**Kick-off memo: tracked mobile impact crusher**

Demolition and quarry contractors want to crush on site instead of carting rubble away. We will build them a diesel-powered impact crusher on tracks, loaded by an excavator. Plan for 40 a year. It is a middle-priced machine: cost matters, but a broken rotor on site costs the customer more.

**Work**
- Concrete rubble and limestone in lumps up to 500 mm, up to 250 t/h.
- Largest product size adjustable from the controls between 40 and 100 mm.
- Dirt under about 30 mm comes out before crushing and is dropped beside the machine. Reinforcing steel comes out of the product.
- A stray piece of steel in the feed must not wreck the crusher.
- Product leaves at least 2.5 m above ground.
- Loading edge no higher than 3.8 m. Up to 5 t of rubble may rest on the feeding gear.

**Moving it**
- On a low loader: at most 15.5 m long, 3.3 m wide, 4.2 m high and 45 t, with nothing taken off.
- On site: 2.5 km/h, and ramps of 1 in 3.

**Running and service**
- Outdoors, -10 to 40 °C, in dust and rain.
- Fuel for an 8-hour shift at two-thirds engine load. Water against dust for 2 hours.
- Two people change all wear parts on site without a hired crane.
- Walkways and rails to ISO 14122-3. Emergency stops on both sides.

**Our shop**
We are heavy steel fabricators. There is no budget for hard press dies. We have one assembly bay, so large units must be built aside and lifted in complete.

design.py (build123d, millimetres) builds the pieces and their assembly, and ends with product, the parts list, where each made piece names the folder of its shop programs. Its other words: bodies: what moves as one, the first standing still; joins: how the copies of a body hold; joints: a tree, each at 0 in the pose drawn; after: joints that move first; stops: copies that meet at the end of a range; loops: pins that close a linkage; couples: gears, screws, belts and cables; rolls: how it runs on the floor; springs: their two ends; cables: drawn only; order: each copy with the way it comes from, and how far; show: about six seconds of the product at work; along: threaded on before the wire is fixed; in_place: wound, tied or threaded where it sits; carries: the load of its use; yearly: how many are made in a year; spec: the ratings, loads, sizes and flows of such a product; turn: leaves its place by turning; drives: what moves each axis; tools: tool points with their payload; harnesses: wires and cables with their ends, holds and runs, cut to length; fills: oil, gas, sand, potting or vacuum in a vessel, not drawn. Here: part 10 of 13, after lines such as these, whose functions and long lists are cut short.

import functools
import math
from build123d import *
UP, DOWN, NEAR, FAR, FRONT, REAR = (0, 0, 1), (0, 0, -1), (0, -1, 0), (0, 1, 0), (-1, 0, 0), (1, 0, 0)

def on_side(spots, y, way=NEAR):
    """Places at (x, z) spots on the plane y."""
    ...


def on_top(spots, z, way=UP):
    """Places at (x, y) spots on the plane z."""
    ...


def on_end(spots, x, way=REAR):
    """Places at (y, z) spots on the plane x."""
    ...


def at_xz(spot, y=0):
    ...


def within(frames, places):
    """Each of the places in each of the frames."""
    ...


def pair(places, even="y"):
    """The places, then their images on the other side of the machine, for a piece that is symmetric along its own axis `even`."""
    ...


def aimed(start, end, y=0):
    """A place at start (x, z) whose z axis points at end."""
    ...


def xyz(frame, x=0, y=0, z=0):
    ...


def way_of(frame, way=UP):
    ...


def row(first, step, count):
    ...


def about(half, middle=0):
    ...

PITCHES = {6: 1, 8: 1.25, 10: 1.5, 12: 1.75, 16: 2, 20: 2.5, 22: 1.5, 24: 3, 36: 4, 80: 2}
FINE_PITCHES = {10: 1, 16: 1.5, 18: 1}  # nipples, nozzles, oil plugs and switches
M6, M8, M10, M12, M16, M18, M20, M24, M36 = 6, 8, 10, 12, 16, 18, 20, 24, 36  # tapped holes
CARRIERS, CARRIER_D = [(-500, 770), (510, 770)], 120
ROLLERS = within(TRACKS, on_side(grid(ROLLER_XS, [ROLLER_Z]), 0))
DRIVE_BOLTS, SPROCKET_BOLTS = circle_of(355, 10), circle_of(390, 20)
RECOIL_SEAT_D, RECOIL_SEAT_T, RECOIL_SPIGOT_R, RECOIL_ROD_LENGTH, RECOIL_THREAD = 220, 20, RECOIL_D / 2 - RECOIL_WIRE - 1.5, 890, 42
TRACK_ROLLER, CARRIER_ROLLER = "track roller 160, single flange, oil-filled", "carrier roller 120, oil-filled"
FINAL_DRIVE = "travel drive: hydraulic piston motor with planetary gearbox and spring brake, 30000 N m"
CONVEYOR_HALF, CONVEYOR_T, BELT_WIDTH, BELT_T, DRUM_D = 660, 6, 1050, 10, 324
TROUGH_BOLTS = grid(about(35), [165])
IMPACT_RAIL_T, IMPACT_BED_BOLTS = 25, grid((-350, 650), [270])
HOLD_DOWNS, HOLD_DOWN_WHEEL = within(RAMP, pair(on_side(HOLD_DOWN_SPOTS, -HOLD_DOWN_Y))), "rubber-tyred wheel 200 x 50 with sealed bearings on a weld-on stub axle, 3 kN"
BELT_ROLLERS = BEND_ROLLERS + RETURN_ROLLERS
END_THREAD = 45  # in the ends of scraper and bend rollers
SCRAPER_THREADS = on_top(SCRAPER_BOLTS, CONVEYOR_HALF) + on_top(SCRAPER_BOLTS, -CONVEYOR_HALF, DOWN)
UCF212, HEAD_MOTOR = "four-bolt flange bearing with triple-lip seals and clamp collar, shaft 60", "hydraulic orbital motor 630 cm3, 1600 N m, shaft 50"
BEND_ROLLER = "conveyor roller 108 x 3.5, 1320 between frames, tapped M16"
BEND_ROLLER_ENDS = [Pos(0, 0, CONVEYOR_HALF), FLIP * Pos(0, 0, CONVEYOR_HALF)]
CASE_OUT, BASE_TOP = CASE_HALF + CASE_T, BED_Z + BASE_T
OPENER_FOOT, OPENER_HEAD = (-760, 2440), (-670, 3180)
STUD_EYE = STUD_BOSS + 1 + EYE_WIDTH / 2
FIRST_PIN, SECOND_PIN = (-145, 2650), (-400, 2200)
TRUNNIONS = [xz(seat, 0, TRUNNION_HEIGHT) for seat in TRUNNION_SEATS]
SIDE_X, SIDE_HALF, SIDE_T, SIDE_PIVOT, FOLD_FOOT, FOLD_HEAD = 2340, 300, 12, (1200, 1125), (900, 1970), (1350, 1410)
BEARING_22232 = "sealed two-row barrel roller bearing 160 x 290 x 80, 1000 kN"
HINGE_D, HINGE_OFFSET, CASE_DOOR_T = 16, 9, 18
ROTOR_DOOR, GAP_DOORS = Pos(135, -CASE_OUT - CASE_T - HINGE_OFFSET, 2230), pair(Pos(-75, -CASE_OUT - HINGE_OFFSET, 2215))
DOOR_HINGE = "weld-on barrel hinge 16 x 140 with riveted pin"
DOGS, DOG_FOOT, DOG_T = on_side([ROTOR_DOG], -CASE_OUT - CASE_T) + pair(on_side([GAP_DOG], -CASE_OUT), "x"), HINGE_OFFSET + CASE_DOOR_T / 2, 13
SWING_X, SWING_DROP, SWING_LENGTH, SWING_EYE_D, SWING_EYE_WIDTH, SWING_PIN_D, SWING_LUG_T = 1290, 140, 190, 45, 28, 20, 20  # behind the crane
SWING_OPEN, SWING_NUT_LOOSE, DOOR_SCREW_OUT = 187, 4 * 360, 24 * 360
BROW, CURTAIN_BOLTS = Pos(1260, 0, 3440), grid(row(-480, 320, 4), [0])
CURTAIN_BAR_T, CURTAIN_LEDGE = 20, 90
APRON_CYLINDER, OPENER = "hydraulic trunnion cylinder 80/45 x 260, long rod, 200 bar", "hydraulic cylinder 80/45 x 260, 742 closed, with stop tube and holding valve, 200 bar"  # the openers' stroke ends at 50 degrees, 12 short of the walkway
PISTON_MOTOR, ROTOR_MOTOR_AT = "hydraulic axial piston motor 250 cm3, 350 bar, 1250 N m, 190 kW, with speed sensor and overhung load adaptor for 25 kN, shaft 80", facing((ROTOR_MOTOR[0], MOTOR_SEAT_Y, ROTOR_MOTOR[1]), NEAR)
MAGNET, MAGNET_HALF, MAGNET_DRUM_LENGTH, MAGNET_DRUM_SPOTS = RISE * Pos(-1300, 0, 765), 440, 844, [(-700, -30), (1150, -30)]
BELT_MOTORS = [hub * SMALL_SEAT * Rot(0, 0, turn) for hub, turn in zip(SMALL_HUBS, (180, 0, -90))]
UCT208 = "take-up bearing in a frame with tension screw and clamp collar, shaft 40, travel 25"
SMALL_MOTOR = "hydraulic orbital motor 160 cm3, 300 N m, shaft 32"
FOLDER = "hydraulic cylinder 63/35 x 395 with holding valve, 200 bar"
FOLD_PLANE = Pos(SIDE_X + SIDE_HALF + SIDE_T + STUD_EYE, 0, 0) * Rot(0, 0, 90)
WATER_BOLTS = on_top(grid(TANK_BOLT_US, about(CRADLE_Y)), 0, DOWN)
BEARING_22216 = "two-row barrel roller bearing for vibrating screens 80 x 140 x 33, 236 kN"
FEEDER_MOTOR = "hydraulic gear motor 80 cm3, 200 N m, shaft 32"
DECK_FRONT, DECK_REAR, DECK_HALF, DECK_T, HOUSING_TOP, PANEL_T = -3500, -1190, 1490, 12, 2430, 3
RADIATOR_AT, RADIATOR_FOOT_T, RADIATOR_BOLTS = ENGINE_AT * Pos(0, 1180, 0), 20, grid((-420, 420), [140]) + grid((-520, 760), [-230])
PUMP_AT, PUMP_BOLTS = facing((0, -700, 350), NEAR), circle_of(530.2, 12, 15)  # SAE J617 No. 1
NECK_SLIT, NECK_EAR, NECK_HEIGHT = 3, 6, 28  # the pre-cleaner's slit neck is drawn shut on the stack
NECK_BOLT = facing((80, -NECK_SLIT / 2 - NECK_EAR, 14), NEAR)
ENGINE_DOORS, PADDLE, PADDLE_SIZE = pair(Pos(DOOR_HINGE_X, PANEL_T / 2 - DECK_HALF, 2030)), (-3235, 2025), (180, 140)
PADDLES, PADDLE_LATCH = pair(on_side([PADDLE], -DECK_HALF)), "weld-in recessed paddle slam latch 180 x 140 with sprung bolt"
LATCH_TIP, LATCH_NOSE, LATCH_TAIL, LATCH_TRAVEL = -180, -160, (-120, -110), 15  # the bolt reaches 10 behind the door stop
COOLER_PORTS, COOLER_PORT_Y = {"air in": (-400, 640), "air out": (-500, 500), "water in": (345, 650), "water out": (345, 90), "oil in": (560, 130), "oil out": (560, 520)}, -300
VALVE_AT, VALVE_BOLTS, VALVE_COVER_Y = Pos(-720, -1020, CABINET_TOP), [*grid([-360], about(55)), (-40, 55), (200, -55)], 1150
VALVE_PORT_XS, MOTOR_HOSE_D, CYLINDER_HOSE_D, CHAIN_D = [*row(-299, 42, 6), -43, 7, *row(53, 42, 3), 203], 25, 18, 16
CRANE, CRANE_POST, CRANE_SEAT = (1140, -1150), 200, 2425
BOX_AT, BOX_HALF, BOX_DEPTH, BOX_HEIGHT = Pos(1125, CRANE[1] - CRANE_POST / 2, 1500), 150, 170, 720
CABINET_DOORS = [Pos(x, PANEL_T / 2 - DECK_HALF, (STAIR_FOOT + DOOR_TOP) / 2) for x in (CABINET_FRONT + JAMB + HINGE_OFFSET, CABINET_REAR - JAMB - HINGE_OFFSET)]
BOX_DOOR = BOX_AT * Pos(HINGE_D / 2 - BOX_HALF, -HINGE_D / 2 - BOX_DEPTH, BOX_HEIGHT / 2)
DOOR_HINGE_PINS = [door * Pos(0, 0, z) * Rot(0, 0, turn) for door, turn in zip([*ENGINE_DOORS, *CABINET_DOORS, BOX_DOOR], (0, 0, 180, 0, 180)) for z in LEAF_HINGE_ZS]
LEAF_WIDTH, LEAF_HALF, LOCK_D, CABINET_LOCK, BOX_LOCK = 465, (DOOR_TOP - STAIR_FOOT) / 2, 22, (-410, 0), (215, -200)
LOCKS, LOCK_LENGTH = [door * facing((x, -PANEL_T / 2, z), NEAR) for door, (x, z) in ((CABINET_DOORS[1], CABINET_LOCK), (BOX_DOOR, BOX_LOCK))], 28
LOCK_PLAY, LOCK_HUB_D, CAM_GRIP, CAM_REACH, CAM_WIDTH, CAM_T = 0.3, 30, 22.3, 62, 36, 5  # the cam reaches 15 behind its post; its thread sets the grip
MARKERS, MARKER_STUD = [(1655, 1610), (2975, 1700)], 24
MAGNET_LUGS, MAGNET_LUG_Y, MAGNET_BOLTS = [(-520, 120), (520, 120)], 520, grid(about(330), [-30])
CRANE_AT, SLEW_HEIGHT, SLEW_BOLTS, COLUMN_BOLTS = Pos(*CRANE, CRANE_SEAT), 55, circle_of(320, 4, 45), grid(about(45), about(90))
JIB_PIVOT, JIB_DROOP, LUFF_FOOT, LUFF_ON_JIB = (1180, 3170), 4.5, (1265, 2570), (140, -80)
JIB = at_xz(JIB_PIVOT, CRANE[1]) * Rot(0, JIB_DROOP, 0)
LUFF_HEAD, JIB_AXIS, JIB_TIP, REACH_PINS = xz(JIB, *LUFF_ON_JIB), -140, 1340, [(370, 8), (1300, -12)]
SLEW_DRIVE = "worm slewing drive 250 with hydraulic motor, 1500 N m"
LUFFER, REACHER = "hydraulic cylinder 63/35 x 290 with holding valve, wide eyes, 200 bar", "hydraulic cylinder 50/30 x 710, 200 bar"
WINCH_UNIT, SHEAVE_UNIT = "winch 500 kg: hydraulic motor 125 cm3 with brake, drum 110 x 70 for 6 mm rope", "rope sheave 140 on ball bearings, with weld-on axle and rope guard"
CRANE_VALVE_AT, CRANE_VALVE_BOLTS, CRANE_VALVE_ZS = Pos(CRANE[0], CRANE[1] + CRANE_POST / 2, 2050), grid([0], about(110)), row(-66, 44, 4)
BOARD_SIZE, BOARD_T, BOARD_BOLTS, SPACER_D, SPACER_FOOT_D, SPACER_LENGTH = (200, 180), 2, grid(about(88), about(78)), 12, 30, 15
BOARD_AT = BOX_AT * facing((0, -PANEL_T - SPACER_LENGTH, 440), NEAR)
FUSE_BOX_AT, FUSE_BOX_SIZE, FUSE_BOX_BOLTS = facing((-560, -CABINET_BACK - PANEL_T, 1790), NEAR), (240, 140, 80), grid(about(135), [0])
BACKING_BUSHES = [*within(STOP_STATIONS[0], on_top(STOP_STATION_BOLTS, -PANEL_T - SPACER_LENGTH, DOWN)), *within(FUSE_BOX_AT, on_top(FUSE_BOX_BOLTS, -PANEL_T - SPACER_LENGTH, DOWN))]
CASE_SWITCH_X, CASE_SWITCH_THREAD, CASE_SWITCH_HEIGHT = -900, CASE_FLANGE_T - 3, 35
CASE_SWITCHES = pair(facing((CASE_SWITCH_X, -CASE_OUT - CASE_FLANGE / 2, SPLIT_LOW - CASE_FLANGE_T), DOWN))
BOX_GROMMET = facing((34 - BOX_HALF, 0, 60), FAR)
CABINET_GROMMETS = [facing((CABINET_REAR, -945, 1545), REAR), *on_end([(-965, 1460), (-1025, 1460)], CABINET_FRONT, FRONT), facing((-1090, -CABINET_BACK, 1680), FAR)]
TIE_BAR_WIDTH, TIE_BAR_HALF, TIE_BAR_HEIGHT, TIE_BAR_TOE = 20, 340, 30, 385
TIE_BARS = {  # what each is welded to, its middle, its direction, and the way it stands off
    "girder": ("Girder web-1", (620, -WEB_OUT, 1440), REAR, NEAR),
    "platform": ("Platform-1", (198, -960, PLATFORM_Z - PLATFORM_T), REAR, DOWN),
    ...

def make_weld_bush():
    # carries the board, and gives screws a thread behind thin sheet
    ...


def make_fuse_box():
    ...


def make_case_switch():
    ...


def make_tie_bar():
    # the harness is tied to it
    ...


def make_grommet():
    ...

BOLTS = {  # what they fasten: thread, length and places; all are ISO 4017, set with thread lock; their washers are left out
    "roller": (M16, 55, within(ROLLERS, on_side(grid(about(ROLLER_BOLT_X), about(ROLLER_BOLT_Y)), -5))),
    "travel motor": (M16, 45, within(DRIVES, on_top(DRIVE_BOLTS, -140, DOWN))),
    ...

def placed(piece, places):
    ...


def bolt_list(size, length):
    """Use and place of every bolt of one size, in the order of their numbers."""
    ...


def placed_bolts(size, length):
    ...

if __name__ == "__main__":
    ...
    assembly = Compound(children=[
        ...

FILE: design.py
        *placed(make_weld_bush(), within(BOARD_AT, on_top(BOARD_BOLTS, 0)) + BACKING_BUSHES),  # Weld bush
        *placed(make_fuse_box(), FUSE_BOX_AT),  # Fuse box
        *placed(make_case_switch(), CASE_SWITCHES),  # Case switch
        *placed(make_tie_bar(), [Location(Plane(*place)) for _, *place in TIE_BARS.values()]),  # Tie bar
        *placed(make_grommet(), [BOX_AT * BOX_GROMMET, *CABINET_GROMMETS]),  # Grommet
        *placed_bolts(M6, 12),  # Bolt M6x12
        *placed_bolts(M8, 16),  # Bolt M8x16
        *placed_bolts(M10, 30),  # Bolt M10x30
        *placed_bolts(M12, 30),  # Bolt M12x30
        *placed_bolts(M16, 45),  # Bolt M16x45
        *placed_bolts(M16, 55),  # Bolt M16x55
        *placed_bolts(M20, 50),  # Bolt M20x50
        *placed_bolts(M20, 60),  # Bolt M20x60
        *placed_bolts(M24, 70),  # Bolt M24x70
        *placed_bolts(M24, 140),  # Bolt M24x140
        *placed_bolts(M24, 200),  # Bolt M24x200
    ])


# ---------------------------------------------------------------- Product

S235, S355, C45, ALLOY, WEAR = "mild steel S235", "structural steel S355", "steel C45", "alloy steel 42CrMo4", "wear steel 450 HB"
CAST_STEEL, IRON = "cast steel", "ductile iron"
YELLOW, GREY, DARK, LIGHT, PALE = "#d6a02c paint", "#55585a paint", "#35383a paint", "#858b8b paint", "#a4aaa8 paint"
EARTH, RUST, SLATE, BLACK, STEEL, RUBBER = "#62584e paint", "#5e4526 paint", "#3f4a52 paint", "#1c1e22 paint", "bare steel", "black rubber"


def made(folder, material, finish, **more):
    return {"folder": folder, "material": material, "finish": finish, **more}


def bought(name, finish, kilograms, threads=(), material=C45, **more):
    return {"bought": name, "finish": finish, "material": material, "grams": kilograms * 1000, **({"threads": threads} if threads else {}), **more}


def tapped(size, places, depth):
    return [{"male": False, "d": size, "pitch": PITCHES[size], "from": xyz(place), "to": xyz(place, z=-depth)} for place in places]


def male(size, length, pitches=PITCHES):
    return [{"male": True, "d": size, "pitch": pitches[size], "from": (0, 0, 0), "to": (0, 0, -length)}]


def copies(piece, first, last=None):
    """Names of the copies 1 to first, or first to last."""
    return [f"{piece}-{k}" for k in (range(first, last + 1) if last else range(1, first + 1))]


def bolts(use, first=None, last=None):
    """Names of the bolts of one use: all, 1 to first, or first to last."""
    size, length, _ = BOLTS[use]
    names = [f"Bolt M{size}x{length}-{k}" for k, (user, _) in enumerate(bolt_list(size, length), 1) if user == use]
    return names[first - 1:last] if last else names[:first]


def bolt(use, number):
    return bolts(use)[number - 1]


def joined(how, piece, other, *numbers):
    """Joins between copies of two pieces, each given by its two copy numbers."""
    return [[f"{piece}-{a}", f"{other}-{b}", how] for a, b in numbers]


def put(names, way, travel):
    return {"put": names, "from": way, "travel": travel}


def put_by(names, *moves):
    """A step whose way, from the place outward, is several moves (way, travel)."""
    return {"put": names, "path": [tuple(Vector(way) * travel) for way, travel in moves]}


def case_door_steps(number, leaf, way, *more):
    """A door of the crusher case gets its handle and hinges, is welded on, and is shut by its dog and screw."""
    hinges = row(len(DOOR_HINGE_PINS) + 2 * number - 1, 1, 2)
    aside = [{"put": [leaf]}, *more, put([f"Door handle-{number}"], way, 100), *(put([f"Door hinge pin-{k}", f"Door hinge socket-{k}"], way, 100) for k in hinges)]
    return [{"group": f"case door {number}", "steps": aside}, *(put([name], way, 150) for name in (f"@case door {number}", f"Door dog-{number}", bolt("dog", number), bolt("case door", number)))]


def hooked_in(name, door, edge):
    """A door is hooked behind its post by the cam and swung in, and then its hinges are welded on."""
    swing = math.degrees((HINGE_OFFSET + PANEL_T) / edge)
    return {**put_by([name], (FRONT, math.copysign(35, edge)), (NEAR, 100)), "turn": {"at": xyz(door, edge, PANEL_T / 2), "axis": UP, "angle": swing}}


def return_roller_steps(number):
    """A roller is lifted against the return run and screwed from both sides."""
    return [put([f"Bend roller shaft-{number}", f"Bend roller-{number}"], DOWN, 300),
            *(put_by([bolt("bend roller", number + side * len(BELT_ROLLERS))], (way, 48), (DOWN, 300)) for side, way in enumerate((NEAR, FAR)))]


def hinge(name, at, axis=FAR, on="frame", **more):
    return {"name": name, "type": "hinge", "on": on, "moves": name, "at": at, "axis": axis, **more}


def slide(name, at, axis, on, **more):
    return {**hinge(name, at, axis, on, **more), "type": "slide"}


def line(diameter, *reaches, finish=RUBBER):
    """A hose or chain through reaches (body, point, point, ...)."""
    stations = [(body, Vector(point)) for body, *points in reaches for point in points]
    neighbours = zip(stations[:1] + stations[:-1], stations[1:] + stations[-1:])
    return {"d": diameter, "finish": finish, "through": [[body, tuple(point), tuple((after[1] - before[1]).normalized())] for (body, point), (before, after) in zip(stations, neighbours)]}


def valve_port(section, height):
    """The last two points of a hose that ends in the back of the valve bank."""
    return [xyz(VALVE_AT, VALVE_PORT_XS[section], y, height) for y in (150, 80)]


def port(frame, spot, way, reach=70):
    """The first two points of a hose that leaves a port."""
    return [xyz(frame, *spot), xyz(frame, *(Vector(spot) + Vector(way) * reach))]


def hose(name, diameter, start, end, bodies=("frame", "frame"), beside=0):
    """From port to port along its way; hoses that share a way lie `beside` it."""
    reaches = [(body, *((x + beside, y + beside, z + beside) for x, y, z in points)) for body, points in HOSE_WAYS[name].items()]
    return line(diameter, (bodies[0], *start), *reaches, (bodies[1], *end[::-1]))


def section_port(section, side):
    """Port A (1) or B (-1) of a section of the valve bank."""
    return valve_port(section, 120 + 40 * side)[::-1]


def crane_port(section, side):
    return port(CRANE_VALVE_AT, (25 * side, 70, CRANE_VALVE_ZS[section]), FAR, 50)


def cooler_port(name):
    x, z = COOLER_PORTS[name]
    return port(RADIATOR_AT, (x, COOLER_PORT_Y, z), NEAR, 130)


def belt_motor_port(motor, side):
    return port(BELT_MOTORS[motor], (61, 14 * side, 107), REAR, 50)


def barrel_port(cylinder, radius, along, way):
    return port(CYLINDERS[cylinder][4], Vector(way) * radius + Vector(0, 0, along), way, 50)


def tie_bar(name):
    return f"Tie bar-{list(TIE_BARS).index(name) + 1}"

def ties(bar, beside, *places):
    """Holds beside a tie bar, named after it and numbered."""
    frame = Location(Plane(*TIE_BARS[bar][1:]))
    return {f"{bar} {k}": {"tie": tie_bar(bar), "at": xyz(frame, place, beside, TIE_BAR_HEIGHT), "along": way_of(frame, REAR)} for k, place in enumerate(places, 1)}


def terminal(copy, by, frame, spot, out, across=None, **more):
    return {"on": copy, "by": by, "at": xyz(frame, *spot), "out": way_of(frame, out), **({"row": way_of(frame, across)} if across else {}), **more}


def conduit(bore, *via):
    return {"via": list(via), "cover": f"conduit {bore}"}


def feed(net, source, pin, load, amps, colour):
    """The two wires of a load, from two neighbouring pins."""
    return [[net, f"{source}.{pin}", f"{load}.1", f"0.75 mm2 {colour}", amps], ["GND", f"{source}.{pin + 1}", f"{load}.2", "0.75 mm2 black", amps]]


def can_bus(start, first, end, last):
    return {"kind": "2x0.5 twisted pair cable", "d": 5, "from": start, "to": end, "cores": [[net, str(first + k), str(last + k), colour, 0.05] for k, (net, colour) in enumerate((("CANH", "yellow"), ("CANL", "green")))]}


HOSE_WAYS = {  # the points that each hose is led through, by the body that carries them
    "suction": {"frame": [(-2160, 360, 1840), (-2270, -30, 1775), (-2360, -750, 1890)]},
    "pump 1": {"frame": [(-2540, -720, 2360), (-2100, -660, 2220), (-1920, -780, 2170), (-1230, -770, 2170)]},
    "pump 2": {"frame": [(-2520, -1060, 2060), (-2330, -800, 2060), (-2170, -625, 2165), (-2050, -625, 2165), (-1900, -700, 2080), (-1230, -770, 2085)]},
    "load signal": {"frame": [(-2560, -1040, 1870), (-2110, -710, 1850), (-1640, -820, 1920), (-1230, -810, 2000)]},
    "to cooler": {"frame": [(-1260, -720, 1900), (-1750, -670, 1740), (-2020, -420, 1845), (-2200, -370, 1860), (-2360, 200, 1850)]},
    "from cooler": {"frame": [(-2300, 480, 2200), (-2100, 410, 2200)]},
    "rotor 1": {"frame": [(-940, 60, 1780), (-850, -600, 1870), (-760, -760, 1930), (-580, -790, 1980)]},
    "rotor 2": {"frame": [(-870, 60, 1850), (-850, -600, 1950), (-760, -760, 2010), (-580, -790, 2060)]},
    "rotor drain": {"frame": [(-1240, 560, 1940), (-1560, 800, 2380)]},
    "travel 1": {"frame": [(-1760, -800, 420), (-1700, -760, 660), (-1660, -720, 740), (-1320, -720, 1140), (-1200, -660, 1260), (-1140, -660, 1500), (-1100, -800, 1660)]},
    "travel 2": {"frame": [(-1400, 720, 740), (-920, 700, 1220), (-820, 540, 1340), (-840, -580, 1700), (-820, -660, 1720), (-740, -820, 1880), (-640, -880, 2000)]},
    "magnet": {"frame": [(-4080, 900, 1540), (-3860, 700, 1440), (-3300, 680, 1440), (-2180, 680, 1440), (-2000, 520, 1440), (-1960, -280, 1480), (-1920, -440, 1620), (-1640, -580, 1740), (-1160, -800, 1780), (-880, -800, 1940), (-800, -820, 2020)]},
    "cross belt": {"frame": [(2770, 760, 1250), (2750, 740, 1110), (2600, 740, 1060), (1920, 740, 1060), (1630, 740, 1310), (1520, 740, 1400), (1440, 500, 1490), (1160, -620, 1490), (1120, -660, 1400), (0, -680, 1400), (-760, -660, 1420), (-780, -680, 1540), (-760, -780, 1740), (-620, -860, 1940)]},
    "side belt": {"side boom": [(2720, 1450, 2600), (2700, 1260, 2300), (2700, 1240, 1600)], "frame": [(2720, 1050, 1470), (2750, 880, 1380)]},
    "side belt return": {"side boom": [(2760, 1460, 2600), (2700, 1220, 2300), (2700, 1200, 1650)], "frame": [(2700, 980, 1560), (2580, 880, 1680), (2020, 880, 1680), (1740, 740, 1540), (1420, 680, 1460), (380, 680, 1460), (-740, 680, 1460), (-780, 660, 1480), (-800, 660, 1640), (-820, 620, 1680), (-800, 380, 1900), (-820, -620, 2000)]},
    "fold": {"frame": [(2900, 940, 1640), (2820, 820, 1600), (2740, 800, 1660), (1900, 800, 1660), (1780, 750, 1610), (1420, 580, 1530), (1180, -340, 1460), (1120, -660, 1360), (360, -680, 1360), (-760, -660, 1360), (-820, -640, 1480), (-820, -720, 1560), (-740, -840, 1720), (-560, -860, 1920)]},
    "opener 1": {"frame": [(-800, -900, 2220)]},
    "opener 2": {"frame": [(-840, 620, 2140), (-820, -500, 2140)]},
    "apron 1": {"upper case": [(-1020, -190, 3190), (-1200, -440, 2820)], "frame": [(-1280, -440, 2440), (-1240, -800, 2420), (-1150, -830, 2320), (-900, -900, 2060)]},
    "apron 2": {"upper case": [(-1190, -180, 3010), (-1200, -240, 2820)], "frame": [(-1280, -240, 2440), (-1300, -320, 2440), (-1140, -840, 2360), (-1040, -860, 2260), (-780, -900, 2020)]},
    "apron relief 1": {"upper case": [(-860, -130, 3360), (-760, -240, 3260), (-760, -720, 3260), (-720, -760, 3260), (-640, -760, 3260)]},
    "apron relief 2": {"upper case": [(-1050, -160, 3210), (-820, -320, 3200), (-780, -720, 3240), (-660, -800, 3260), (-580, -760, 3200)]},
    "crane": {"frame": [(1180, -660, 1500), (1100, -720, 1400), (300, -720, 1400), (-820, -720, 1400), (-860, -640, 1460), (-860, -660, 1540), (-840, -780, 1560), (-760, -860, 1660), (-600, -840, 1800), (-520, -840, 1920), (-540, -900, 2000)]},
    "slew": {"frame": [(980, -940, 2440)]},
    "luff": {"crane slew": [(1370, -1060, 2640)], "frame": [(1260, -920, 2360)]},
    "reach": {"crane luff": [(1400, -1030, 3100)], "crane slew": [(1160, -1040, 3000), (1160, -1040, 2680)], "frame": [(1160, -920, 2360)]},
    "hoist limit": {"crane reach": [(2340, -1050, 2870)], "crane luff": [(1560, -1040, 2930), (1490, -1040, 2985), (1560, -1040, 3030), (2200, -1030, 2980), (2265, -1015, 3025), (2200, -1000, 3070), (1400, -1000, 3110)],
                    "crane slew": [(1160, -1015, 3000), (1160, -1015, 2700)], "frame": [(1130, -900, 2380)]},
    "winch": {"crane slew": [(1350, -1200, 2520)], "frame": [(1380, -1040, 2380)]},
    "fuel": {"frame": [(-1920, -420, 1760), (-2110, -370, 1810), (-2400, -220, 1980)]},
    "fuel return": {"frame": [(-2220, -460, 2380), (-2120, -620, 2240)]},
    "intake": {},
    "charge air": {"frame": [(-2700, 460, 2700), (-2800, 720, 2560), (-3200, 730, 2460)]},
    "cooled air": {"frame": [(-3420, 420, 2300)]},
    "hot water": {},
    "cooled water": {},
    "water": {"frame": [(2420, 740, 1020), (1860, 740, 1020), (1420, 700, 1440), (340, 700, 1440), (-780, 700, 1440), (-1140, 580, 1720), (-1900, 500, 1700)]},
    "spray": {"upper case": [(1320, 660, 3580), (1160, 740, 3640), (480, 740, 3560), (-640, 760, 3320), (-960, 740, 3060), (-1160, 580, 2860), (-1180, 560, 2820)], "frame": [(-1260, 520, 2400), (-1380, 460, 2480), (-2020, 440, 2460), (-2030, 360, 2350), (-2060, 100, 1980)]},
}


CYLINDERS = [  # bodies of barrel and rod, the bodies that they are pinned to, and the two pins
    *((f"opener barrel {k}", f"opener rod {k}", "frame", "upper case", aimed(OPENER_FOOT, OPENER_HEAD, y), at_xz(OPENER_HEAD, y)) for k, y in enumerate(about(CASE_OUT + STUD_EYE), 1)),
    ("apron barrel 1", "apron rod 1", "upper case", "first apron", aimed(TRUNNIONS[0], FIRST_PIN), at_xz(FIRST_PIN)),
    ("apron barrel 2", "apron rod 2", "upper case", "second apron", aimed(TRUNNIONS[1], SECOND_PIN), at_xz(SECOND_PIN)),
    ("fold barrel", "fold rod", "frame", "side boom", FOLD_PLANE * aimed(FOLD_FOOT, FOLD_HEAD), FOLD_PLANE * at_xz(FOLD_HEAD)),
    ("luff barrel", "luff rod", "crane slew", "crane luff", aimed(LUFF_FOOT, LUFF_HEAD, CRANE[1]), at_xz(LUFF_HEAD, CRANE[1])),
    ("reach barrel", "reach rod", "crane luff", "crane reach", JIB * aimed(*REACH_PINS), JIB * at_xz(REACH_PINS[1])),
]
NUTS_LOOSE, BOLTS_OPEN = {f"swing nut {k}": SWING_NUT_LOOSE for k in (1, 2)}, {f"swing bolt {k}": SWING_OPEN for k in (1, 2)}
DOORS = [  # hinge, swing, and the catches that are opened first
    ("rotor door", ROTOR_DOOR, DOWN, 137, {"door screw 1": DOOR_SCREW_OUT, "door dog 1": 180}),
    ("gap door 1", GAP_DOORS[0], UP, 125, {"door screw 2": DOOR_SCREW_OUT, "door dog 2": 180}), ("gap door 2", GAP_DOORS[1], DOWN, 125, {"door screw 3": DOOR_SCREW_OUT, "door dog 3": 180}),
    ("engine door 1", ENGINE_DOORS[0], UP, 148, {"latch bolt 1": LATCH_TRAVEL}), ("engine door 2", ENGINE_DOORS[1], DOWN, 148, {"latch bolt 2": LATCH_TRAVEL}),
    ("cabinet door 1", CABINET_DOORS[0], DOWN, 148, {"door lock 1": 90, "cabinet door 2": 90}), ("cabinet door 2", CABINET_DOORS[1], UP, 148, {"door lock 1": 90}),
    ("control door", BOX_DOOR, DOWN, 148, {"door lock 2": 90}),
]

product = {
    "name": "tracked mobile impact crusher",
    "yearly": 40,
    "pieces": {
        "Track beam": made("track_beam", S355, EARTH),
        "Roller bar": made("roller_bar", S355, EARTH),
        "Beam end": made("beam_end", S355, EARTH),
        "Beam bulkhead": made("beam_bulkhead", S355, EARTH),
        "Beam diaphragm": made("beam_diaphragm", S355, EARTH),
        "Drive plate": made("drive_plate", S355, EARTH),
        "Drive shroud": made("drive_shroud", S355, EARTH),
        "Idler cheek": made("idler_cheek", S355, EARTH),
        "Idler guide": made("idler_guide", S355, EARTH),
        "Carrier post": made("carrier_post", S355, EARTH),
        "Chain guard": made("chain_guard", S355, EARTH),
        "Track step": made("track_step", S235, EARTH),
        "Track roller shaft": bought(TRACK_ROLLER, EARTH, 12),
        "Track roller": bought(TRACK_ROLLER, EARTH, 24),
        "Carrier shaft": bought(CARRIER_ROLLER, EARTH, 4),
        "Carrier roller": bought(CARRIER_ROLLER, EARTH, 13),
        "Travel motor": bought(FINAL_DRIVE, EARTH, 130, tapped(M16, on_top(DRIVE_BOLTS, -90), 25)),
        "Travel hub": bought(FINAL_DRIVE, EARTH, 140, tapped(M16, on_top(SPROCKET_BOLTS, -20), 38)),
        "Sprocket": made("sprocket", ALLOY, EARTH),
        "Idler yoke": made("idler_yoke", CAST_STEEL, EARTH),
        "Idler": made("idler", CAST_STEEL, EARTH),
        "Idler bush": made("idler_bush", "phosphor bronze", "bronze"),
        "Idler seal": bought("metal face seal 102 x 130 x 15 with NBR rings", STEEL, 0.4),
        "Idler shaft": made("idler_shaft", C45, STEEL),
        "Oil plug": bought("socket pipe plug DIN 906 M16x1.5", "zinc steel", 0.015, male(M16, 10, FINE_PITCHES)),
        "Recoil seat": made("recoil_seat", S355, EARTH),
        "Recoil spring": made("recoil_spring", "spring steel", BLACK),
        "Adjuster cylinder": made("adjuster_cylinder", CAST_STEEL, BLACK),
        "Recoil rod": {"bought": f"ROD M36x{RECOIL_ROD_LENGTH}"},
        "Recoil nut": {"bought": "ISO7040 M36"},
        "Grease valve": bought("track adjuster fill and relief valve M16x1.5", "zinc steel", 0.12, male(M16, 14, FINE_PITCHES)),
        "Adjuster piston": made("adjuster_piston", C45, "chrome"),
        "Piston seal": bought("piston U-ring 70 x 60 x 7", RUBBER, 0.01, material="rubber PU"),
        "Track chain": bought("track group: chain of 48 links, 190 pitch, with 500 triple-grouser shoes", EARTH, 1250),
        "Girder web": made("girder_web", S355, GREY),
        "Axle beam": made("axle_beam", S355, GREY),
        "Cross member": made("cross_member", S355, GREY),
        "Top flange": made("top_flange", S355, GREY),
        "Bottom flange": made("bottom_flange", S355, GREY),
        "Boom top flange": made("boom_top_flange", S355, GREY),
        "Boom bottom flange": made("boom_bottom_flange", S355, GREY),
        "Belt window rim": made("belt_window_rim", S235, GREY),
        "Tank window rim": made("tank_window_rim", S235, GREY),
        "Hose window rim": made("hose_window_rim", S235, GREY),
        "Waist flange": made("waist_flange", S355, GREY),
        "Girder rib": made("girder_rib", S355, GREY),
        "Boom knee rib": made("boom_knee_rib", S355, GREY),
        "Frame step": made("frame_step", S235, GREY),
        "Axle gusset": made("axle_gusset", S355, GREY),
        "Tow pad": made("tow_pad", S355, GREY),
        "Tail plate": made("tail_plate", S355, LIGHT),
        "Long girder cheek": made("long_girder_cheek", S355, GREY),
        "Short girder cheek": made("short_girder_cheek", S355, GREY),
        "Lashing eye": made("lashing_eye", S355, GREY),
        "Conveyor hanger": made("conveyor_hanger", S235, GREY),
        "Conveyor side": made("conveyor_side", S355, DARK),
        "Conveyor tie": made("conveyor_tie", S235, DARK),
        "Head side": made("head_side", S355, LIGHT),
        "Splice plate": made("splice_plate", S355, LIGHT),
        "Splice post": made("splice_post", S235, DARK),
        "Conveyor stringer": made("conveyor_stringer", S235, DARK),
        "Hanger pad": made("hanger_pad", S355, DARK),
        "Drum pad": made("drum_pad", S355, LIGHT),
        "Head hood": made("head_hood", S235, LIGHT),
        "Return guard": made("return_guard", S235, RUST),
        "Tail guard": made("tail_guard", S235, DARK),
        "Tail cover": made("tail_cover", S235, DARK),
        "Conveyor edge bar": made("conveyor_edge_bar", S235, DARK),
        "Skirt board": made("skirt_board", S235, DARK),
        "Skirt end": made("skirt_end", S235, DARK),
        "Skirt rubber": made("skirt_rubber", "rubber NR", RUBBER),
        "Skirt bar": made("skirt_bar", S235, GREY),
        "Take-up lug": made("take_up_lug", S355, GREY),
        "Drum shell": made("drum_shell", S235, STEEL),
        "Drum lagging": bought("crowned rubber drum lagging 324 x 1150, cold-bonded", RUBBER, 15, material="rubber NR"),
        "Drum stub": made("drum_stub", CAST_STEEL, STEEL),
        "Drum hub": made("drum_hub", CAST_STEEL, STEEL),
        "Drum bearing housing": bought(UCF212, LIGHT, 2.8),
        "Drum bearing insert": bought(UCF212, STEEL, 1.5),
        "Conveyor motor": bought(HEAD_MOTOR, LIGHT, 28),
        "Conveyor motor shaft": bought(HEAD_MOTOR, STEEL, 4),
        "Troughing set": bought("troughing idler set, three rolls 89 x 370, 20 degrees", BLACK, 26, tapped(M12, pair(on_side(TROUGH_BOLTS, -CONVEYOR_HALF)), 15)),
        "Impact bed": bought("impact bed for a 1050 belt, nine bars 100 x 50 x 1800, 20 degrees", BLACK, 260, tapped(M16, pair(on_side(IMPACT_BED_BOLTS, -CONVEYOR_HALF)), IMPACT_RAIL_T)),
        "Hold-down axle": bought(HOLD_DOWN_WHEEL, GREY, 3, material=S355),
        "Hold-down wheel": bought(HOLD_DOWN_WHEEL, RUBBER, 2, material="rubber"),
        "Bend roller shaft": bought(BEND_ROLLER, STEEL, 7, tapped(M16, BEND_ROLLER_ENDS, END_THREAD)),
        "Bend roller": bought(BEND_ROLLER, BLACK, 12),
        "Roller bracket": made("roller_bracket", S355, GREY),
        "Main belt": bought("conveyor belt EP400/3, 1050 x 10, spliced in place", RUBBER, 290, material="rubber"),
        "Short belt cover": made("short_belt_cover", S235, PALE),
        "Long belt cover": made("long_belt_cover", S235, PALE),
        "Cover bow": made("cover_bow", S235, GREY),
        "Belt scraper": bought("belt scraper 1050 with polyurethane blade on a rubber cushion", LIGHT, 24, tapped(M16, SCRAPER_THREADS, END_THREAD)),
        "Hose clamp": bought("twin hose clamp DIN 3015-3 for 2 x 25, with weld plate, cover plate and screw", LIGHT, 0.25, material=S235),
        "Lower case side": made("lower_case_side", S355, YELLOW),
        "Case front wall": made("case_front_wall", S355, YELLOW),
        "Case rear wall": made("case_rear_wall", S355, YELLOW),
        "Case prop": made("case_prop", S355, RUST),
        "Feed plate": made("feed_plate", S355, YELLOW),
        "Base flange": made("base_flange", S355, YELLOW),
        "Base gusset": made("base_gusset", S355, YELLOW),
        "Lower front flange": made("lower_front_flange", S355, DARK),
        "Lower rear flange": made("lower_rear_flange", S355, DARK),
        "Case waist rib": made("case_waist_rib", S355, YELLOW),
        "Long case rib": made("long_case_rib", S355, YELLOW),
        "Cylinder stud": made("cylinder_stud", S355, YELLOW),
        "Guard post": made("guard_post", S235, YELLOW),
        "Front liner": made("front_liner", WEAR, STEEL),
        "Rear liner": made("rear_liner", WEAR, STEEL),
        "Corner liner": made("corner_liner", WEAR, STEEL),
        "Rear foot liner": made("rear_foot_liner", WEAR, STEEL),
        "Rotor lock plug": {"bought": "ISO4017 M24x30"},
        "Feed liner": made("feed_liner", WEAR, STEEL),
        "Bearing block": made("bearing_block", IRON, YELLOW),
        "Rotor shaft": made("rotor_shaft", ALLOY, STEEL),
        "Rotor key": made("rotor_key", C45, STEEL),
        "Rotor disc": made("rotor_disc", CAST_STEEL, RUST),
        "Blow bar": made("blow_bar", ALLOY, STEEL),
        "Bar wedge": made("bar_wedge", C45, STEEL),
        "Rotor bearing inner ring": bought(BEARING_22232, STEEL, 13.5),
        "Rotor bearing outer ring": bought(BEARING_22232, STEEL, 9),
        "Locating ring": bought("locating ring FRB 5/290", STEEL, 0.4),
        "Inner labyrinth": made("inner_labyrinth", S355, "blackened steel"),
        "Outer labyrinth": made("outer_labyrinth", S355, "blackened steel"),
        "Bearing cap": made("bearing_cap", IRON, YELLOW),
        "Grease nipple": bought("cone-head lubricator M10x1", "zinc steel", 0.006, male(M10, 5.5, FINE_PITCHES)),
        "Barring wheel": made("barring_wheel", S355, DARK),
        "Rotor panel": made("rotor_panel", S355, YELLOW),
        "Far rotor panel": made("far_rotor_panel", S355, YELLOW),
        "Panel flange": made("panel_flange", S355, DARK),
        "Panel lifting rib": made("panel_lifting_rib", S355, YELLOW),
        "Panel liner": made("panel_liner", WEAR, STEEL),
        "Door liner": made("door_liner", WEAR, STEEL),
        "Rotor door": made("rotor_door", S355, YELLOW),
        "Gap door": made("gap_door", S355, YELLOW),
        "Door handle": made("door_handle", S235, DARK),
        "Door dog": made("door_dog", S355, RUST),
        "Upper case side": made("upper_case_side", S355, YELLOW),
        "Case roof": made("case_roof", S355, YELLOW),
        "Near upper flange": made("near_upper_flange", S355, YELLOW),
        "Far upper flange": made("far_upper_flange", S355, YELLOW),
        "Hinge cheek": made("hinge_cheek", S355, YELLOW),
        "Middle case rib": made("middle_case_rib", S355, YELLOW),
        "Short case rib": made("short_case_rib", S355, YELLOW),
        "Upper liner": made("upper_liner", WEAR, STEEL),
        "Spray bar": made("spray_bar", "stainless steel 304", YELLOW),
        "Spray nozzle": bought("flat fan nozzle M10x1, 2 l/min at 3 bar", "brass", 0.015, male(M10, 6, FINE_PITCHES), "brass C360"),
        "Swing lug": made("swing_lug", S355, YELLOW),
        "Swing pin": made("swing_pin", C45, STEEL),
        "Swing bolt": bought("swing bolt M24 x 190, eye 20, 8.8", "zinc steel", 0.8, [{**male(M24, 0)[0], "from": (0, 0, SWING_LENGTH), "to": (0, 0, SWING_LENGTH / 2)}]),
        "Swing nut": bought("collar nut DIN 6331 M24", "zinc steel", 0.24, tapped(M24, [Pos(0, 0, 36)], 36)),
        "Trunnion lug": made("trunnion_lug", S355, YELLOW),
        "Trunnion cap": made("trunnion_cap", S355, YELLOW),
        "Roof beam": made("roof_beam", S355, YELLOW),
        "Inlet curtain": made("inlet_curtain", "rubber NR", RUBBER),
        "Chain curtain": bought("chain curtain: 13 long-link chains 22 x 1000 on a hanger bar", STEEL, 125, tapped(M16, on_end(CURTAIN_BOLTS, 0), CURTAIN_BAR_T)),
        "First apron plate": made("first_apron_plate", S355, RUST),
        "First apron arm": made("first_apron_arm", S355, RUST),
        "Second apron plate": made("second_apron_plate", S355, RUST),
        "Second apron arm": made("second_apron_arm", S355, RUST),
        "Second apron lug": made("second_apron_lug", S355, RUST),
        "Second apron beam": made("second_apron_beam", S355, RUST),
        "Long pivot boss": made("long_pivot_boss", S355, RUST),
        "Pivot block": made("pivot_block", S355, RUST),
        "First pivot shaft": made("first_pivot_shaft", C45, STEEL),
        "Apron liner": made("apron_liner", CAST_STEEL, STEEL),
        "Apron cylinder barrel": bought(APRON_CYLINDER, YELLOW, 17),
        "Apron cylinder rod": bought(APRON_CYLINDER, "chrome", 14),
        "Cylinder pin": made("cylinder_pin", ALLOY, STEEL),
        "Apron pivot shaft": made("apron_pivot_shaft", C45, STEEL),
        "Pivot cover": made("pivot_cover", S235, YELLOW),
        "Apron relief valve": bought("hydraulic relief and holding valve block with two 0.7 l accumulators", YELLOW, 16),
        "Case pin": made("case_pin", C45, STEEL),
        "Opening cylinder barrel": bought(OPENER, YELLOW, 17),
        "Opening cylinder rod": bought(OPENER, "chrome", 11),
        "Motor foot": made("motor_foot", S355, YELLOW),
        "Motor plate": made("motor_plate", S355, YELLOW),
        "Tension lug": made("tension_lug", S355, GREY),
        "Rotor motor": bought(PISTON_MOTOR, DARK, 115),
        "Rotor motor shaft": bought(PISTON_MOTOR, STEEL, 13),
        "Belt guard back": made("belt_guard_back", S235, YELLOW),
        "Motor pulley": made("motor_pulley", C45, DARK),
        "Pulley key": made("pulley_key", C45, STEEL),
        "Rotor pulley": made("rotor_pulley", IRON, DARK),
        "Rotor belt": bought("banded V-belt, 8 x SPC 4500", RUBBER, 15, material="rubber"),
        "Belt guard face": made("belt_guard_face", S235, YELLOW),
        "Belt guard rim": made("belt_guard_rim", S235, YELLOW),
        "Side conveyor plate": made("side_conveyor_plate", S355, GREY),
        "Mesh guard": made("mesh_guard", S235, GREY),
        "Fold lug": made("fold_lug", S355, GREY),
        "Fold cheek": made("fold_cheek", S355, GREY),
        "Chute side": made("chute_side", S235, YELLOW),
        "Chute front": made("chute_front", S235, YELLOW),
        "Chute back": made("chute_back", S235, DARK),
        "Chute stay": made("chute_stay", S235, GREY),
        "Chute apron": made("chute_apron", S235, GREY),
        "Side boom plate": made("side_boom_plate", S355, LIGHT),
        "Side boom tie": made("side_boom_tie", S235, LIGHT),
        "Boom skirt": made("boom_skirt", S235, LIGHT),
        "Boom boot": made("boom_boot", S235, LIGHT),
        "Cross slider bed": made("cross_slider_bed", S235, GREY),
        "Side drum shell": made("side_drum_shell", S235, STEEL),
        "Magnet drum shell": made("magnet_drum_shell", S235, STEEL),
        "Small drum stub": made("small_drum_stub", CAST_STEEL, STEEL),
        "Small drum hub": made("small_drum_hub", CAST_STEEL, STEEL),
        "Take-up housing": bought(UCT208, GREY, 2.4),
        "Take-up insert": bought(UCT208, STEEL, 0.65),
        "Belt motor": bought(SMALL_MOTOR, DARK, 9),
        "Belt motor shaft": bought(SMALL_MOTOR, STEEL, 1),
        "Side belt": bought("conveyor belt EP250/2, 500 x 8 x 4370, spliced in place", RUBBER, 21, material="rubber"),
        "Fold cylinder barrel": bought(FOLDER, GREY, 9),
        "Fold cylinder rod": bought(FOLDER, "chrome", 5),
        "Stud circlip": bought("circlip DIN 471 50 x 3", "blackened steel", 0.02, material="spring steel"),
        "Tank cradle": made("tank_cradle", S235, GREY),
        "Tank strap": made("tank_strap", S235, GREY),
        "Water tank": bought("polyethylene water tank 900 l with threaded inserts, and screw caps on filler and drain", "#5d7286 plastic", 42, tapped(M12, WATER_BOLTS, 20), "HDPE"),
        "Feeder side": made("feeder_side", S355, YELLOW),
        "Feeder floor": made("feeder_floor", S355, YELLOW),
        "Feeder back": made("feeder_back", S355, YELLOW),
        "Feeder flange": made("feeder_flange", S355, YELLOW),
        "Feeder rib": made("feeder_rib", S355, YELLOW),
        "Grizzly bearer": made("grizzly_bearer", S355, YELLOW),
        "Spring bracket": made("spring_bracket", S355, YELLOW),
        "Short spring bracket": made("short_spring_bracket", S355, YELLOW),
        "Rear spring web": made("rear_spring_web", S355, YELLOW),
        "Front spring seat": made("front_spring_seat", S355, YELLOW),
        "Spring bracket web": made("spring_bracket_web", S355, YELLOW),
        "Rear spring cheek": made("rear_spring_cheek", S355, YELLOW),
        "Rear spring seat": made("rear_spring_seat", S355, YELLOW),
        "Feeder spring": made("feeder_spring", "spring steel", BLACK),
        "Pan liner": made("pan_liner", WEAR, STEEL),
        "Grizzly": made("grizzly", WEAR, STEEL),
        "Vibrator mount": made("vibrator_mount", S355, YELLOW),
        "Motor side cheek": made("motor_side_cheek", S355, YELLOW),
        "Gear side cheek": made("gear_side_cheek", S355, YELLOW),
        "Vibrator sump": made("vibrator_sump", S355, YELLOW),
        "Vibrator gusset": made("vibrator_gusset", S355, YELLOW),
        "Vibrator shaft": made("vibrator_shaft", ALLOY, STEEL),
        "Vibrator bearing inner ring": bought(BEARING_22216, STEEL, 1.2),
        "Vibrator bearing outer ring": bought(BEARING_22216, STEEL, 0.9),
        "Eccentric weight": made("eccentric_weight", IRON, STEEL),
        "Gear key": made("gear_key", C45, STEEL),
        "Timing gear": made("timing_gear", ALLOY, STEEL),
        "Gear cover": made("gear_cover", IRON, YELLOW),
        "Vibrator cap": made("vibrator_cap", S235, YELLOW),
        "Vibrator gasket": made("vibrator_gasket", "foam", RUBBER),
        "Breather": bought("filler breather M16x1.5", "zinc steel", 0.07, male(M16, 12, FINE_PITCHES)),
        "Feeder motor": bought(FEEDER_MOTOR, YELLOW, 24),
        "Feeder motor shaft": bought(FEEDER_MOTOR, STEEL, 1),
        "Hopper wing": made("hopper_wing", S355, YELLOW),
        "Hopper back": made("hopper_back", S355, YELLOW),
        "Upper wing rib": made("upper_wing_rib", S355, YELLOW),
        "Near lower wing rib": made("near_lower_wing_rib", S355, YELLOW),
        "Far lower wing rib": made("far_lower_wing_rib", S355, YELLOW),
        "Side lip": made("side_lip", S355, YELLOW),
        "Back lip": made("back_lip", S355, YELLOW),
        "Corner rim": made("corner_rim", S355, YELLOW),
        "Top rim": made("top_rim", S355, YELLOW),
        "Front rim": made("front_rim", S355, YELLOW),
        "Back rim": made("back_rim", S355, YELLOW),
        "Back rib": made("back_rib", S355, YELLOW),
        "Rib cap": made("rib_cap", S235, YELLOW),
        "Front post fore side": made("front_post_fore_side", S355, YELLOW),
        "Front post aft side": made("front_post_aft_side", S355, YELLOW),
        "Rear post fore side": made("rear_post_fore_side", S355, YELLOW),
        "Rear post aft side": made("rear_post_aft_side", S355, YELLOW),
        "Front post face": made("front_post_face", S355, YELLOW),
        "Rear post face": made("rear_post_face", S355, YELLOW),
        "Post doubler": made("post_doubler", S355, YELLOW),
        "Post foot": made("post_foot", S355, GREY),
        "Deck beam": made("deck_beam", S355, GREY),
        "Deck edge": made("deck_edge", S355, YELLOW),
        "Deck skirt": made("deck_skirt", S235, GREY),
        "Deck plate": made("deck_plate", S235, GREY),
        "Engine rail": made("engine_rail", S355, YELLOW),
        "Diesel engine": bought("six-cylinder turbo diesel engine 11 l, 228 kW at 1950 rpm, on rubber mounts, with silencer", YELLOW, 1150, tapped(M10, within(PUMP_AT, on_top(PUMP_BOLTS, 0)), 25)),
        "Main pump": bought("tandem variable piston pump 2 x 180 cm3, 350 bar, power-regulated, with pilot pump and SAE 1 coupling housing", DARK, 220),
        "Radiator": bought("cooling pack 1490 x 725 with fan shroud and edge seals: radiator, charge air cooler and oil cooler", BLACK, 260),
        "Housing front": made("housing_front", S235, YELLOW),
        "Housing roof": made("housing_roof", S235, YELLOW),
        "Grille panel": made("grille_panel", S235, YELLOW),
        "Housing bulkhead": made("housing_bulkhead", S235, YELLOW),
        "Front sill": made("front_sill", S235, YELLOW),
        "Door stop": made("door_stop", S235, YELLOW),
        "Near engine door": made("near_engine_door", S235, YELLOW),
        "Far engine door": made("far_engine_door", S235, YELLOW),
        "Paddle latch": bought(PADDLE_LATCH, YELLOW, 0.8, material=S235),
        "Latch bolt": bought(PADDLE_LATCH, "zinc steel", 0.18),
        "Air cleaner": bought("dry air cleaner 240 x 600 with intake stack", BLACK, 16),
        "Engine hood": made("engine_hood", "steel DC01", SLATE),
        "Pre-cleaner": bought("cyclone pre-cleaner 250 with clamp neck and captive nut for a 110 stack", BLACK, 2.5, tapped(M8, [NECK_BOLT * Pos(0, 0, -NECK_EAR - NECK_SLIT)], NECK_EAR), "PP"),
        "Tank shell": made("tank_shell", S235, YELLOW),
        "Tank end": made("tank_end", S235, YELLOW),
        "Tank bottom": made("tank_bottom", S235, YELLOW),
        "Tank baffle": made("tank_baffle", S235, STEEL),
        "Walkway boss": made("walkway_boss", S235, YELLOW),
        "Filler cap": bought("weld-in tank filler neck with breather cap 80", BLACK, 0.6, material=S235),
        "Suction strainer": bought("suction strainer 150 um, 800 l/min, with shut-off valve and hose neck 102, on a weld-in flange", DARK, 9, material=S235),
        "Return filter": bought("in-tank return filter 10 um, 800 l/min, with bypass and check valve, on a weld-in flange", DARK, 12, material=S235),
        "Fuel cock": bought("diesel tank outlet with strainer and cock, hose 12, on a weld-in flange", DARK, 3, material=S235),
        "Fuel sender": bought("fuel level sender 10 to 180 ohm with return neck, on a weld-in flange", DARK, 3, material=S235),
        "Sight glass": bought("weld-in level sight glass 50", STEEL, 0.4, material=S235),
        "Water pump": bought("self-priming diaphragm water pump 24 V 70 W, 12 l/min at 3 bar", BLACK, 2.5, material="PP"),
        "Work lamp": bought("work lamp 24 V 70 W on a stalk", LIGHT, 1.5),
        "Beacon mast": bought("warning beacon and horn 24 V on a mast, with radio aerial", YELLOW, 12),
        "Walkway": made("walkway", S235, SLATE),
        "Near walkway rail": made("near_walkway_rail", S235, BLACK),
        "Rail post": made("rail_post", S235, BLACK),
        "Near knee rail": made("near_knee_rail", S235, BLACK),
        "Far walkway rail": made("far_walkway_rail", S235, BLACK),
        "Far knee rail": made("far_knee_rail", S235, BLACK),
        "Outrigger": made("outrigger", S355, GREY),
        "Cabinet body": made("cabinet_body", S235, YELLOW),
        "Cabinet floor": made("cabinet_floor", S235, YELLOW),
        "Cabinet jamb": made("cabinet_jamb", S235, YELLOW),
        "Cabinet top": made("cabinet_top", S235, YELLOW),
        "Platform": made("platform", S235, YELLOW),
        "Toe step": made("toe_step", S235, YELLOW),
        "Valve cover": made("valve_cover", S235, YELLOW),
        "Valve cover face": made("valve_cover_face", S235, YELLOW),
        "Top step": made("top_step", S355, YELLOW),
        "Stair rail": made("stair_rail", S355, BLACK),
        "Stair rail foot": made("stair_rail_foot", S355, BLACK),
        "Stair knee rail": made("stair_knee_rail", S235, BLACK),
        "Platform rail": made("platform_rail", S235, BLACK),
        "Valve bank": bought("load-sensing hydraulic valve bank, 12 sections (1 x 400, 2 x 160, 9 x 100 l/min), 24 V solenoids on CAN, relief 350 bar", DARK, 175, tapped(M12, on_top(VALVE_BOLTS, 0, DOWN), 28)),
        "Battery": bought("lead-acid starter battery 12 V 170 Ah in its tray", BLACK, 45, material="PP"),
        "Left cabinet door": made("left_cabinet_door", S235, YELLOW),
        "Right cabinet door": made("right_cabinet_door", S235, YELLOW),
        "Control box": made("control_box", S235, YELLOW),
        "Control box end": made("control_box_end", S235, YELLOW),
        "Control box door": made("control_box_door", S235, YELLOW),
        "Control box gasket": made("control_box_gasket", "foam", RUBBER),
        "Door hinge pin": bought(DOOR_HINGE, YELLOW, 0.13, material=S235),
        "Door hinge socket": bought(DOOR_HINGE, YELLOW, 0.09, material=S235),
        "Door lock": bought("locking quarter-turn door handle M22 x 1.5", "chrome", 0.2, male(LOCK_D, LOCK_LENGTH)),
        "Door lock cam": bought("door cam 62 with self-locking hub M22 x 1.5", "zinc steel", 0.16, tapped(LOCK_D, [Pos(0, 0, -PANEL_T - LOCK_PLAY)], CAM_GRIP + CAM_T - PANEL_T - LOCK_PLAY)),
        "Emergency stop": bought("emergency stop button in a box with lugs, 2 NC, IP66", "#c0281e plastic", 0.3, material="PC"),
        "Fire extinguisher": bought("fire extinguisher 2 kg in its bracket", "#d9b3b0 paint", 4),
        "Marker lamp": bought("amber marker lamp 24 V 5 W", "#c98a2c plastic", 0.4, male(M12, MARKER_STUD), material="PC"),
        "Magnet beam": made("magnet_beam", S355, GREY),
        "Magnet guard": made("magnet_guard", S235, LIGHT),
        "Magnet guard rib": made("magnet_guard_rib", S235, LIGHT),
        "Magnet guard bar": made("magnet_guard_bar", S235, LIGHT),
        "Magnet tie": made("magnet_tie", S235, GREY),
        "Magnet lug": made("magnet_lug", S355, GREY),
        "Magnet block": bought("permanent ferrite suspension magnet 970 x 880 x 190 with discharge pole 480", DARK, 1060, tapped(M20, on_end(MAGNET_BOLTS, MAGNET_HALF) + on_end(MAGNET_BOLTS, -MAGNET_HALF, FRONT), 45)),
        "Magnet belt": bought("cleated conveyor belt 750 x 8 with K13 guide strip, spliced in place", RUBBER, 40, material="rubber"),
        "Magnet hoop": made("magnet_hoop", S235, YELLOW),
        "Hoop tie": made("hoop_tie", S235, YELLOW),
        "Hoop foot": made("hoop_foot", S235, YELLOW),
        "Hoop gusset": made("hoop_gusset", S235, YELLOW),
        "Front magnet link": made("front_magnet_link", S235, YELLOW),
        "Crane bracket": made("crane_bracket", S355, GREY),
        "Crane bracket lid": made("crane_bracket_lid", S355, GREY),
        "Crane arm": made("crane_arm", S355, GREY),
        "Crane arm cap": made("crane_arm_cap", S355, GREY),
        "Crane step": made("crane_step", S235, YELLOW),
        "Crane post": made("crane_post", S355, YELLOW),
        "Crane valve": bought("hand-lever hydraulic valve, 4 sections, 40 l/min, relief 200 bar, pilot cut-off of hoist and reach", DARK, 8),
        "Hoist limit valve": bought("hydraulic anti-two-block valve with sprung striker fork, 200 bar", DARK, 1.2),
        "Crane seat": made("crane_seat", S355, YELLOW),
        "Slew drive": bought(SLEW_DRIVE, YELLOW, 22),
        "Slew ring": bought(SLEW_DRIVE, YELLOW, 9, tapped(M16, on_top(COLUMN_BOLTS, SLEW_HEIGHT), 30)),
        "Column foot": made("column_foot", S355, YELLOW),
        "Column cheek": made("column_cheek", S355, YELLOW),
        "Column back": made("column_back", S355, YELLOW),
        "Winch": bought(WINCH_UNIT, DARK, 8),
        "Winch drum": bought(WINCH_UNIT, DARK, 5),
        "Sheave axle": bought(SHEAVE_UNIT, DARK, 2.4, material=S355),
        "Sheave": bought(SHEAVE_UNIT, STEEL, 2),
        "Jib tube": made("jib_tube", S355, YELLOW),
        "Jib root plate": made("jib_root_plate", S355, YELLOW),
        "Jib head plate": made("jib_head_plate", S355, YELLOW),
        "Jib lug": made("jib_lug", S355, YELLOW),
        "Jib extension": made("jib_extension", S355, YELLOW),
        "Jib slide": made("jib_slide", "acetal (POM)", "black plastic"),
        "Luff cylinder barrel": bought(LUFFER, YELLOW, 8),
        "Luff cylinder rod": bought(LUFFER, "chrome", 5),
        "Reach cylinder barrel": bought(REACHER, YELLOW, 9),
        "Reach cylinder rod": bought(REACHER, "chrome", 6),
        "Jib pin": made("jib_pin", ALLOY, STEEL),
        "Hook block": bought("weighted swivel hook 500 kg with latch and rope socket", DARK, 3.7),
        "Control board": made("control_board", "FR4", "green plastic"),
        "Weld bush": bought("flanged weld bush M6 x 15", STEEL, 0.02, tapped(M6, [Pos()], SPACER_LENGTH), S235),
        "Fuse box": bought("power distribution module 24 V, IP66, on a steel strap: lockable two-pole isolator 300 A, stop relay, blade fuses 5 A and five relays on CAN", BLACK, 2.5, material="PA6"),
        "Case switch": bought("inductive proximity switch M18 x 1, 24 V PNP, flush, M12 plug", "nickel", 0.06, male(M18, CASE_SWITCH_THREAD, FINE_PITCHES), "brass C360"),
        "Tie bar": made("tie_bar", S235, GREY),
        "Grommet": bought("rubber grommet 32 x 40 for sheet of 3", RUBBER, 0.01, material="rubber EPDM"),
        **{f"Bolt M{size}x{length}": {"bought": f"ISO4017 M{size}x{length}"} for size, length, _ in BOLTS.values()},
    },
    "bodies": {
        "frame": ["Girder web-1"],

        **{f"{name.lower()} {k}": [f"{name}-{k}"] for name, count in (("Track roller", len(ROLLERS)), ("Carrier roller", 2 * len(CARRIERS))) for k in range(1, count + 1)},
        "sprocket 1": ["Travel hub-1", "Sprocket-1", *bolts("sprocket", 20)],
        "sprocket 2": ["Travel hub-2", "Sprocket-2", *bolts("sprocket", 21, 40)],
        **{f"recoil {k}": [*(f"{name}-{k}" for name in ("Idler yoke", "Idler shaft", "Adjuster piston", "Piston seal", "Adjuster cylinder", "Grease valve",
            "Recoil rod", "Recoil nut")), f"Recoil nut-{k + 2}", f"Oil plug-{k + 4}"] for k in (1, 2)},
        "idler 1": ["Idler-1", "Idler bush-1", "Idler bush-2", "Idler seal-1", "Idler seal-2"],
        "idler 2": ["Idler-2", "Idler bush-3", "Idler bush-4", "Idler seal-3", "Idler seal-4"],
        "head drum": ["Drum shell-1", "Drum lagging-1", "Drum stub-1", "Drum hub-1", "Drum bearing insert-1", "Conveyor motor shaft-1"],
        "tail drum": ["Drum shell-2", "Drum lagging-2", "Drum stub-2", "Drum stub-3", "Drum bearing insert-2", "Drum bearing insert-3"],
        **{f"bend roller {k}": [name] for k, name in enumerate(copies("Bend roller", len(BELT_ROLLERS)), 1)},
        **{f"hold-down wheel {k}": [f"Hold-down wheel-{k}"] for k in range(1, len(HOLD_DOWNS) + 1)},
        "upper case": ["Cylinder stud-3", "Cylinder stud-4", "Upper case side-1", "Upper case side-2", "Case roof-1", "Near upper flange-1", "Far upper flange-1",
            "Hinge cheek-1", "Hinge cheek-2", "Middle case rib-1", "Middle case rib-2", *copies("Short case rib", 6),
            *copies("Trunnion lug", 2), *copies("Trunnion cap", 2), *bolts("trunnion"), *copies("Roof beam", 2), "Inlet curtain-1", "Chain curtain-1", *bolts("curtain"), "First pivot shaft-1", "Apron pivot shaft-1",
            *copies("Pivot block", 2), *bolts("pivot block"), *copies("Pivot cover", 2), *bolts("pivot cover"), "Apron relief valve-1", *bolts("relief valve"), "Case pin-1", "Case pin-2",
            *copies("Stud circlip", 3, 4), *copies("Upper liner", 2), *bolts("upper liner"), "Spray bar-1", *copies("Spray nozzle", 3)],
        **{f"swing {name} {k}": [f"Swing {name}-{k}"] for name in ("bolt", "nut") for k in (1, 2)},
        "side boom": ["Cylinder stud-6", "Side boom plate-1", "Side boom plate-2", *copies("Side boom tie", 2), "Take-up housing-3", "Take-up housing-4",
            "Take-up housing-8", "Belt motor-2", *bolts("small flange", 7, 12), *bolts("belt motor", 3, 4), "Cross slider bed-2", "Side belt-1", "Stud circlip-6",
            *copies("Boom skirt", 2), "Boom boot-1", *bolts("boot")],
        "rotor": ["Rotor shaft-1", "Rotor key-1", *copies("Rotor disc", 4), *copies("Blow bar", 4), *copies("Bar wedge", 4), *bolts("wedge"), "Rotor bearing inner ring-1",
            "Rotor bearing inner ring-2", "Barring wheel-1", *bolts("wheel"), "Pulley key-1", "Rotor pulley-1", "Barring wheel-2", *bolts("pulley"), *copies("Inner labyrinth", 2),
            *copies("Outer labyrinth", 2)],
        "rotor door": ["Door hinge socket-11", "Door hinge socket-12", "Rotor door-1", "Door handle-1", "Door liner-1"],
        "gap door 1": ["Door hinge socket-13", "Door hinge socket-14", "Gap door-1", "Door handle-2"],
        "gap door 2": ["Door hinge socket-15", "Door hinge socket-16", "Gap door-2", "Door handle-3"],
        **{f"door dog {k}": [f"Door dog-{k}"] for k in range(1, len(DOGS) + 1)},
        **{f"door screw {k}": [name] for k, name in enumerate(bolts("case door"), 1)},
        "first apron": ["First apron plate-1", *copies("First apron arm", 4), *copies("Apron liner", 4), *bolts("apron", 16), "Jib pin-4"],
        "second apron": ["Second apron plate-1", "Second apron beam-1", "Second apron arm-1", "Second apron arm-2", "Second apron lug-1", "Second apron lug-2", "Long pivot boss-1",
            "Long pivot boss-2", "Apron liner-5", "Apron liner-6", *bolts("apron", 17, 24), "Jib pin-5"],
        "apron barrel 1": ["Apron cylinder barrel-1"],
        "apron barrel 2": ["Apron cylinder barrel-2"],
        "apron rod 1": ["Apron cylinder rod-1"],
        "apron rod 2": ["Apron cylinder rod-2"],
        "opener barrel 1": ["Opening cylinder barrel-1"],
        "opener barrel 2": ["Opening cylinder barrel-2"],
        "opener rod 1": ["Opening cylinder rod-1"],
        "opener rod 2": ["Opening cylinder rod-2"],
        "motor pulley": ["Rotor motor shaft-1", "Motor pulley-1"],
        "cross tail drum": ["Side drum shell-1", "Small drum stub-1", "Small drum stub-2", "Take-up insert-1", "Take-up insert-2"],
        "cross drum": ["Side drum shell-2", "Small drum stub-3", "Small drum hub-1", "Take-up insert-7", "Belt motor shaft-1"],
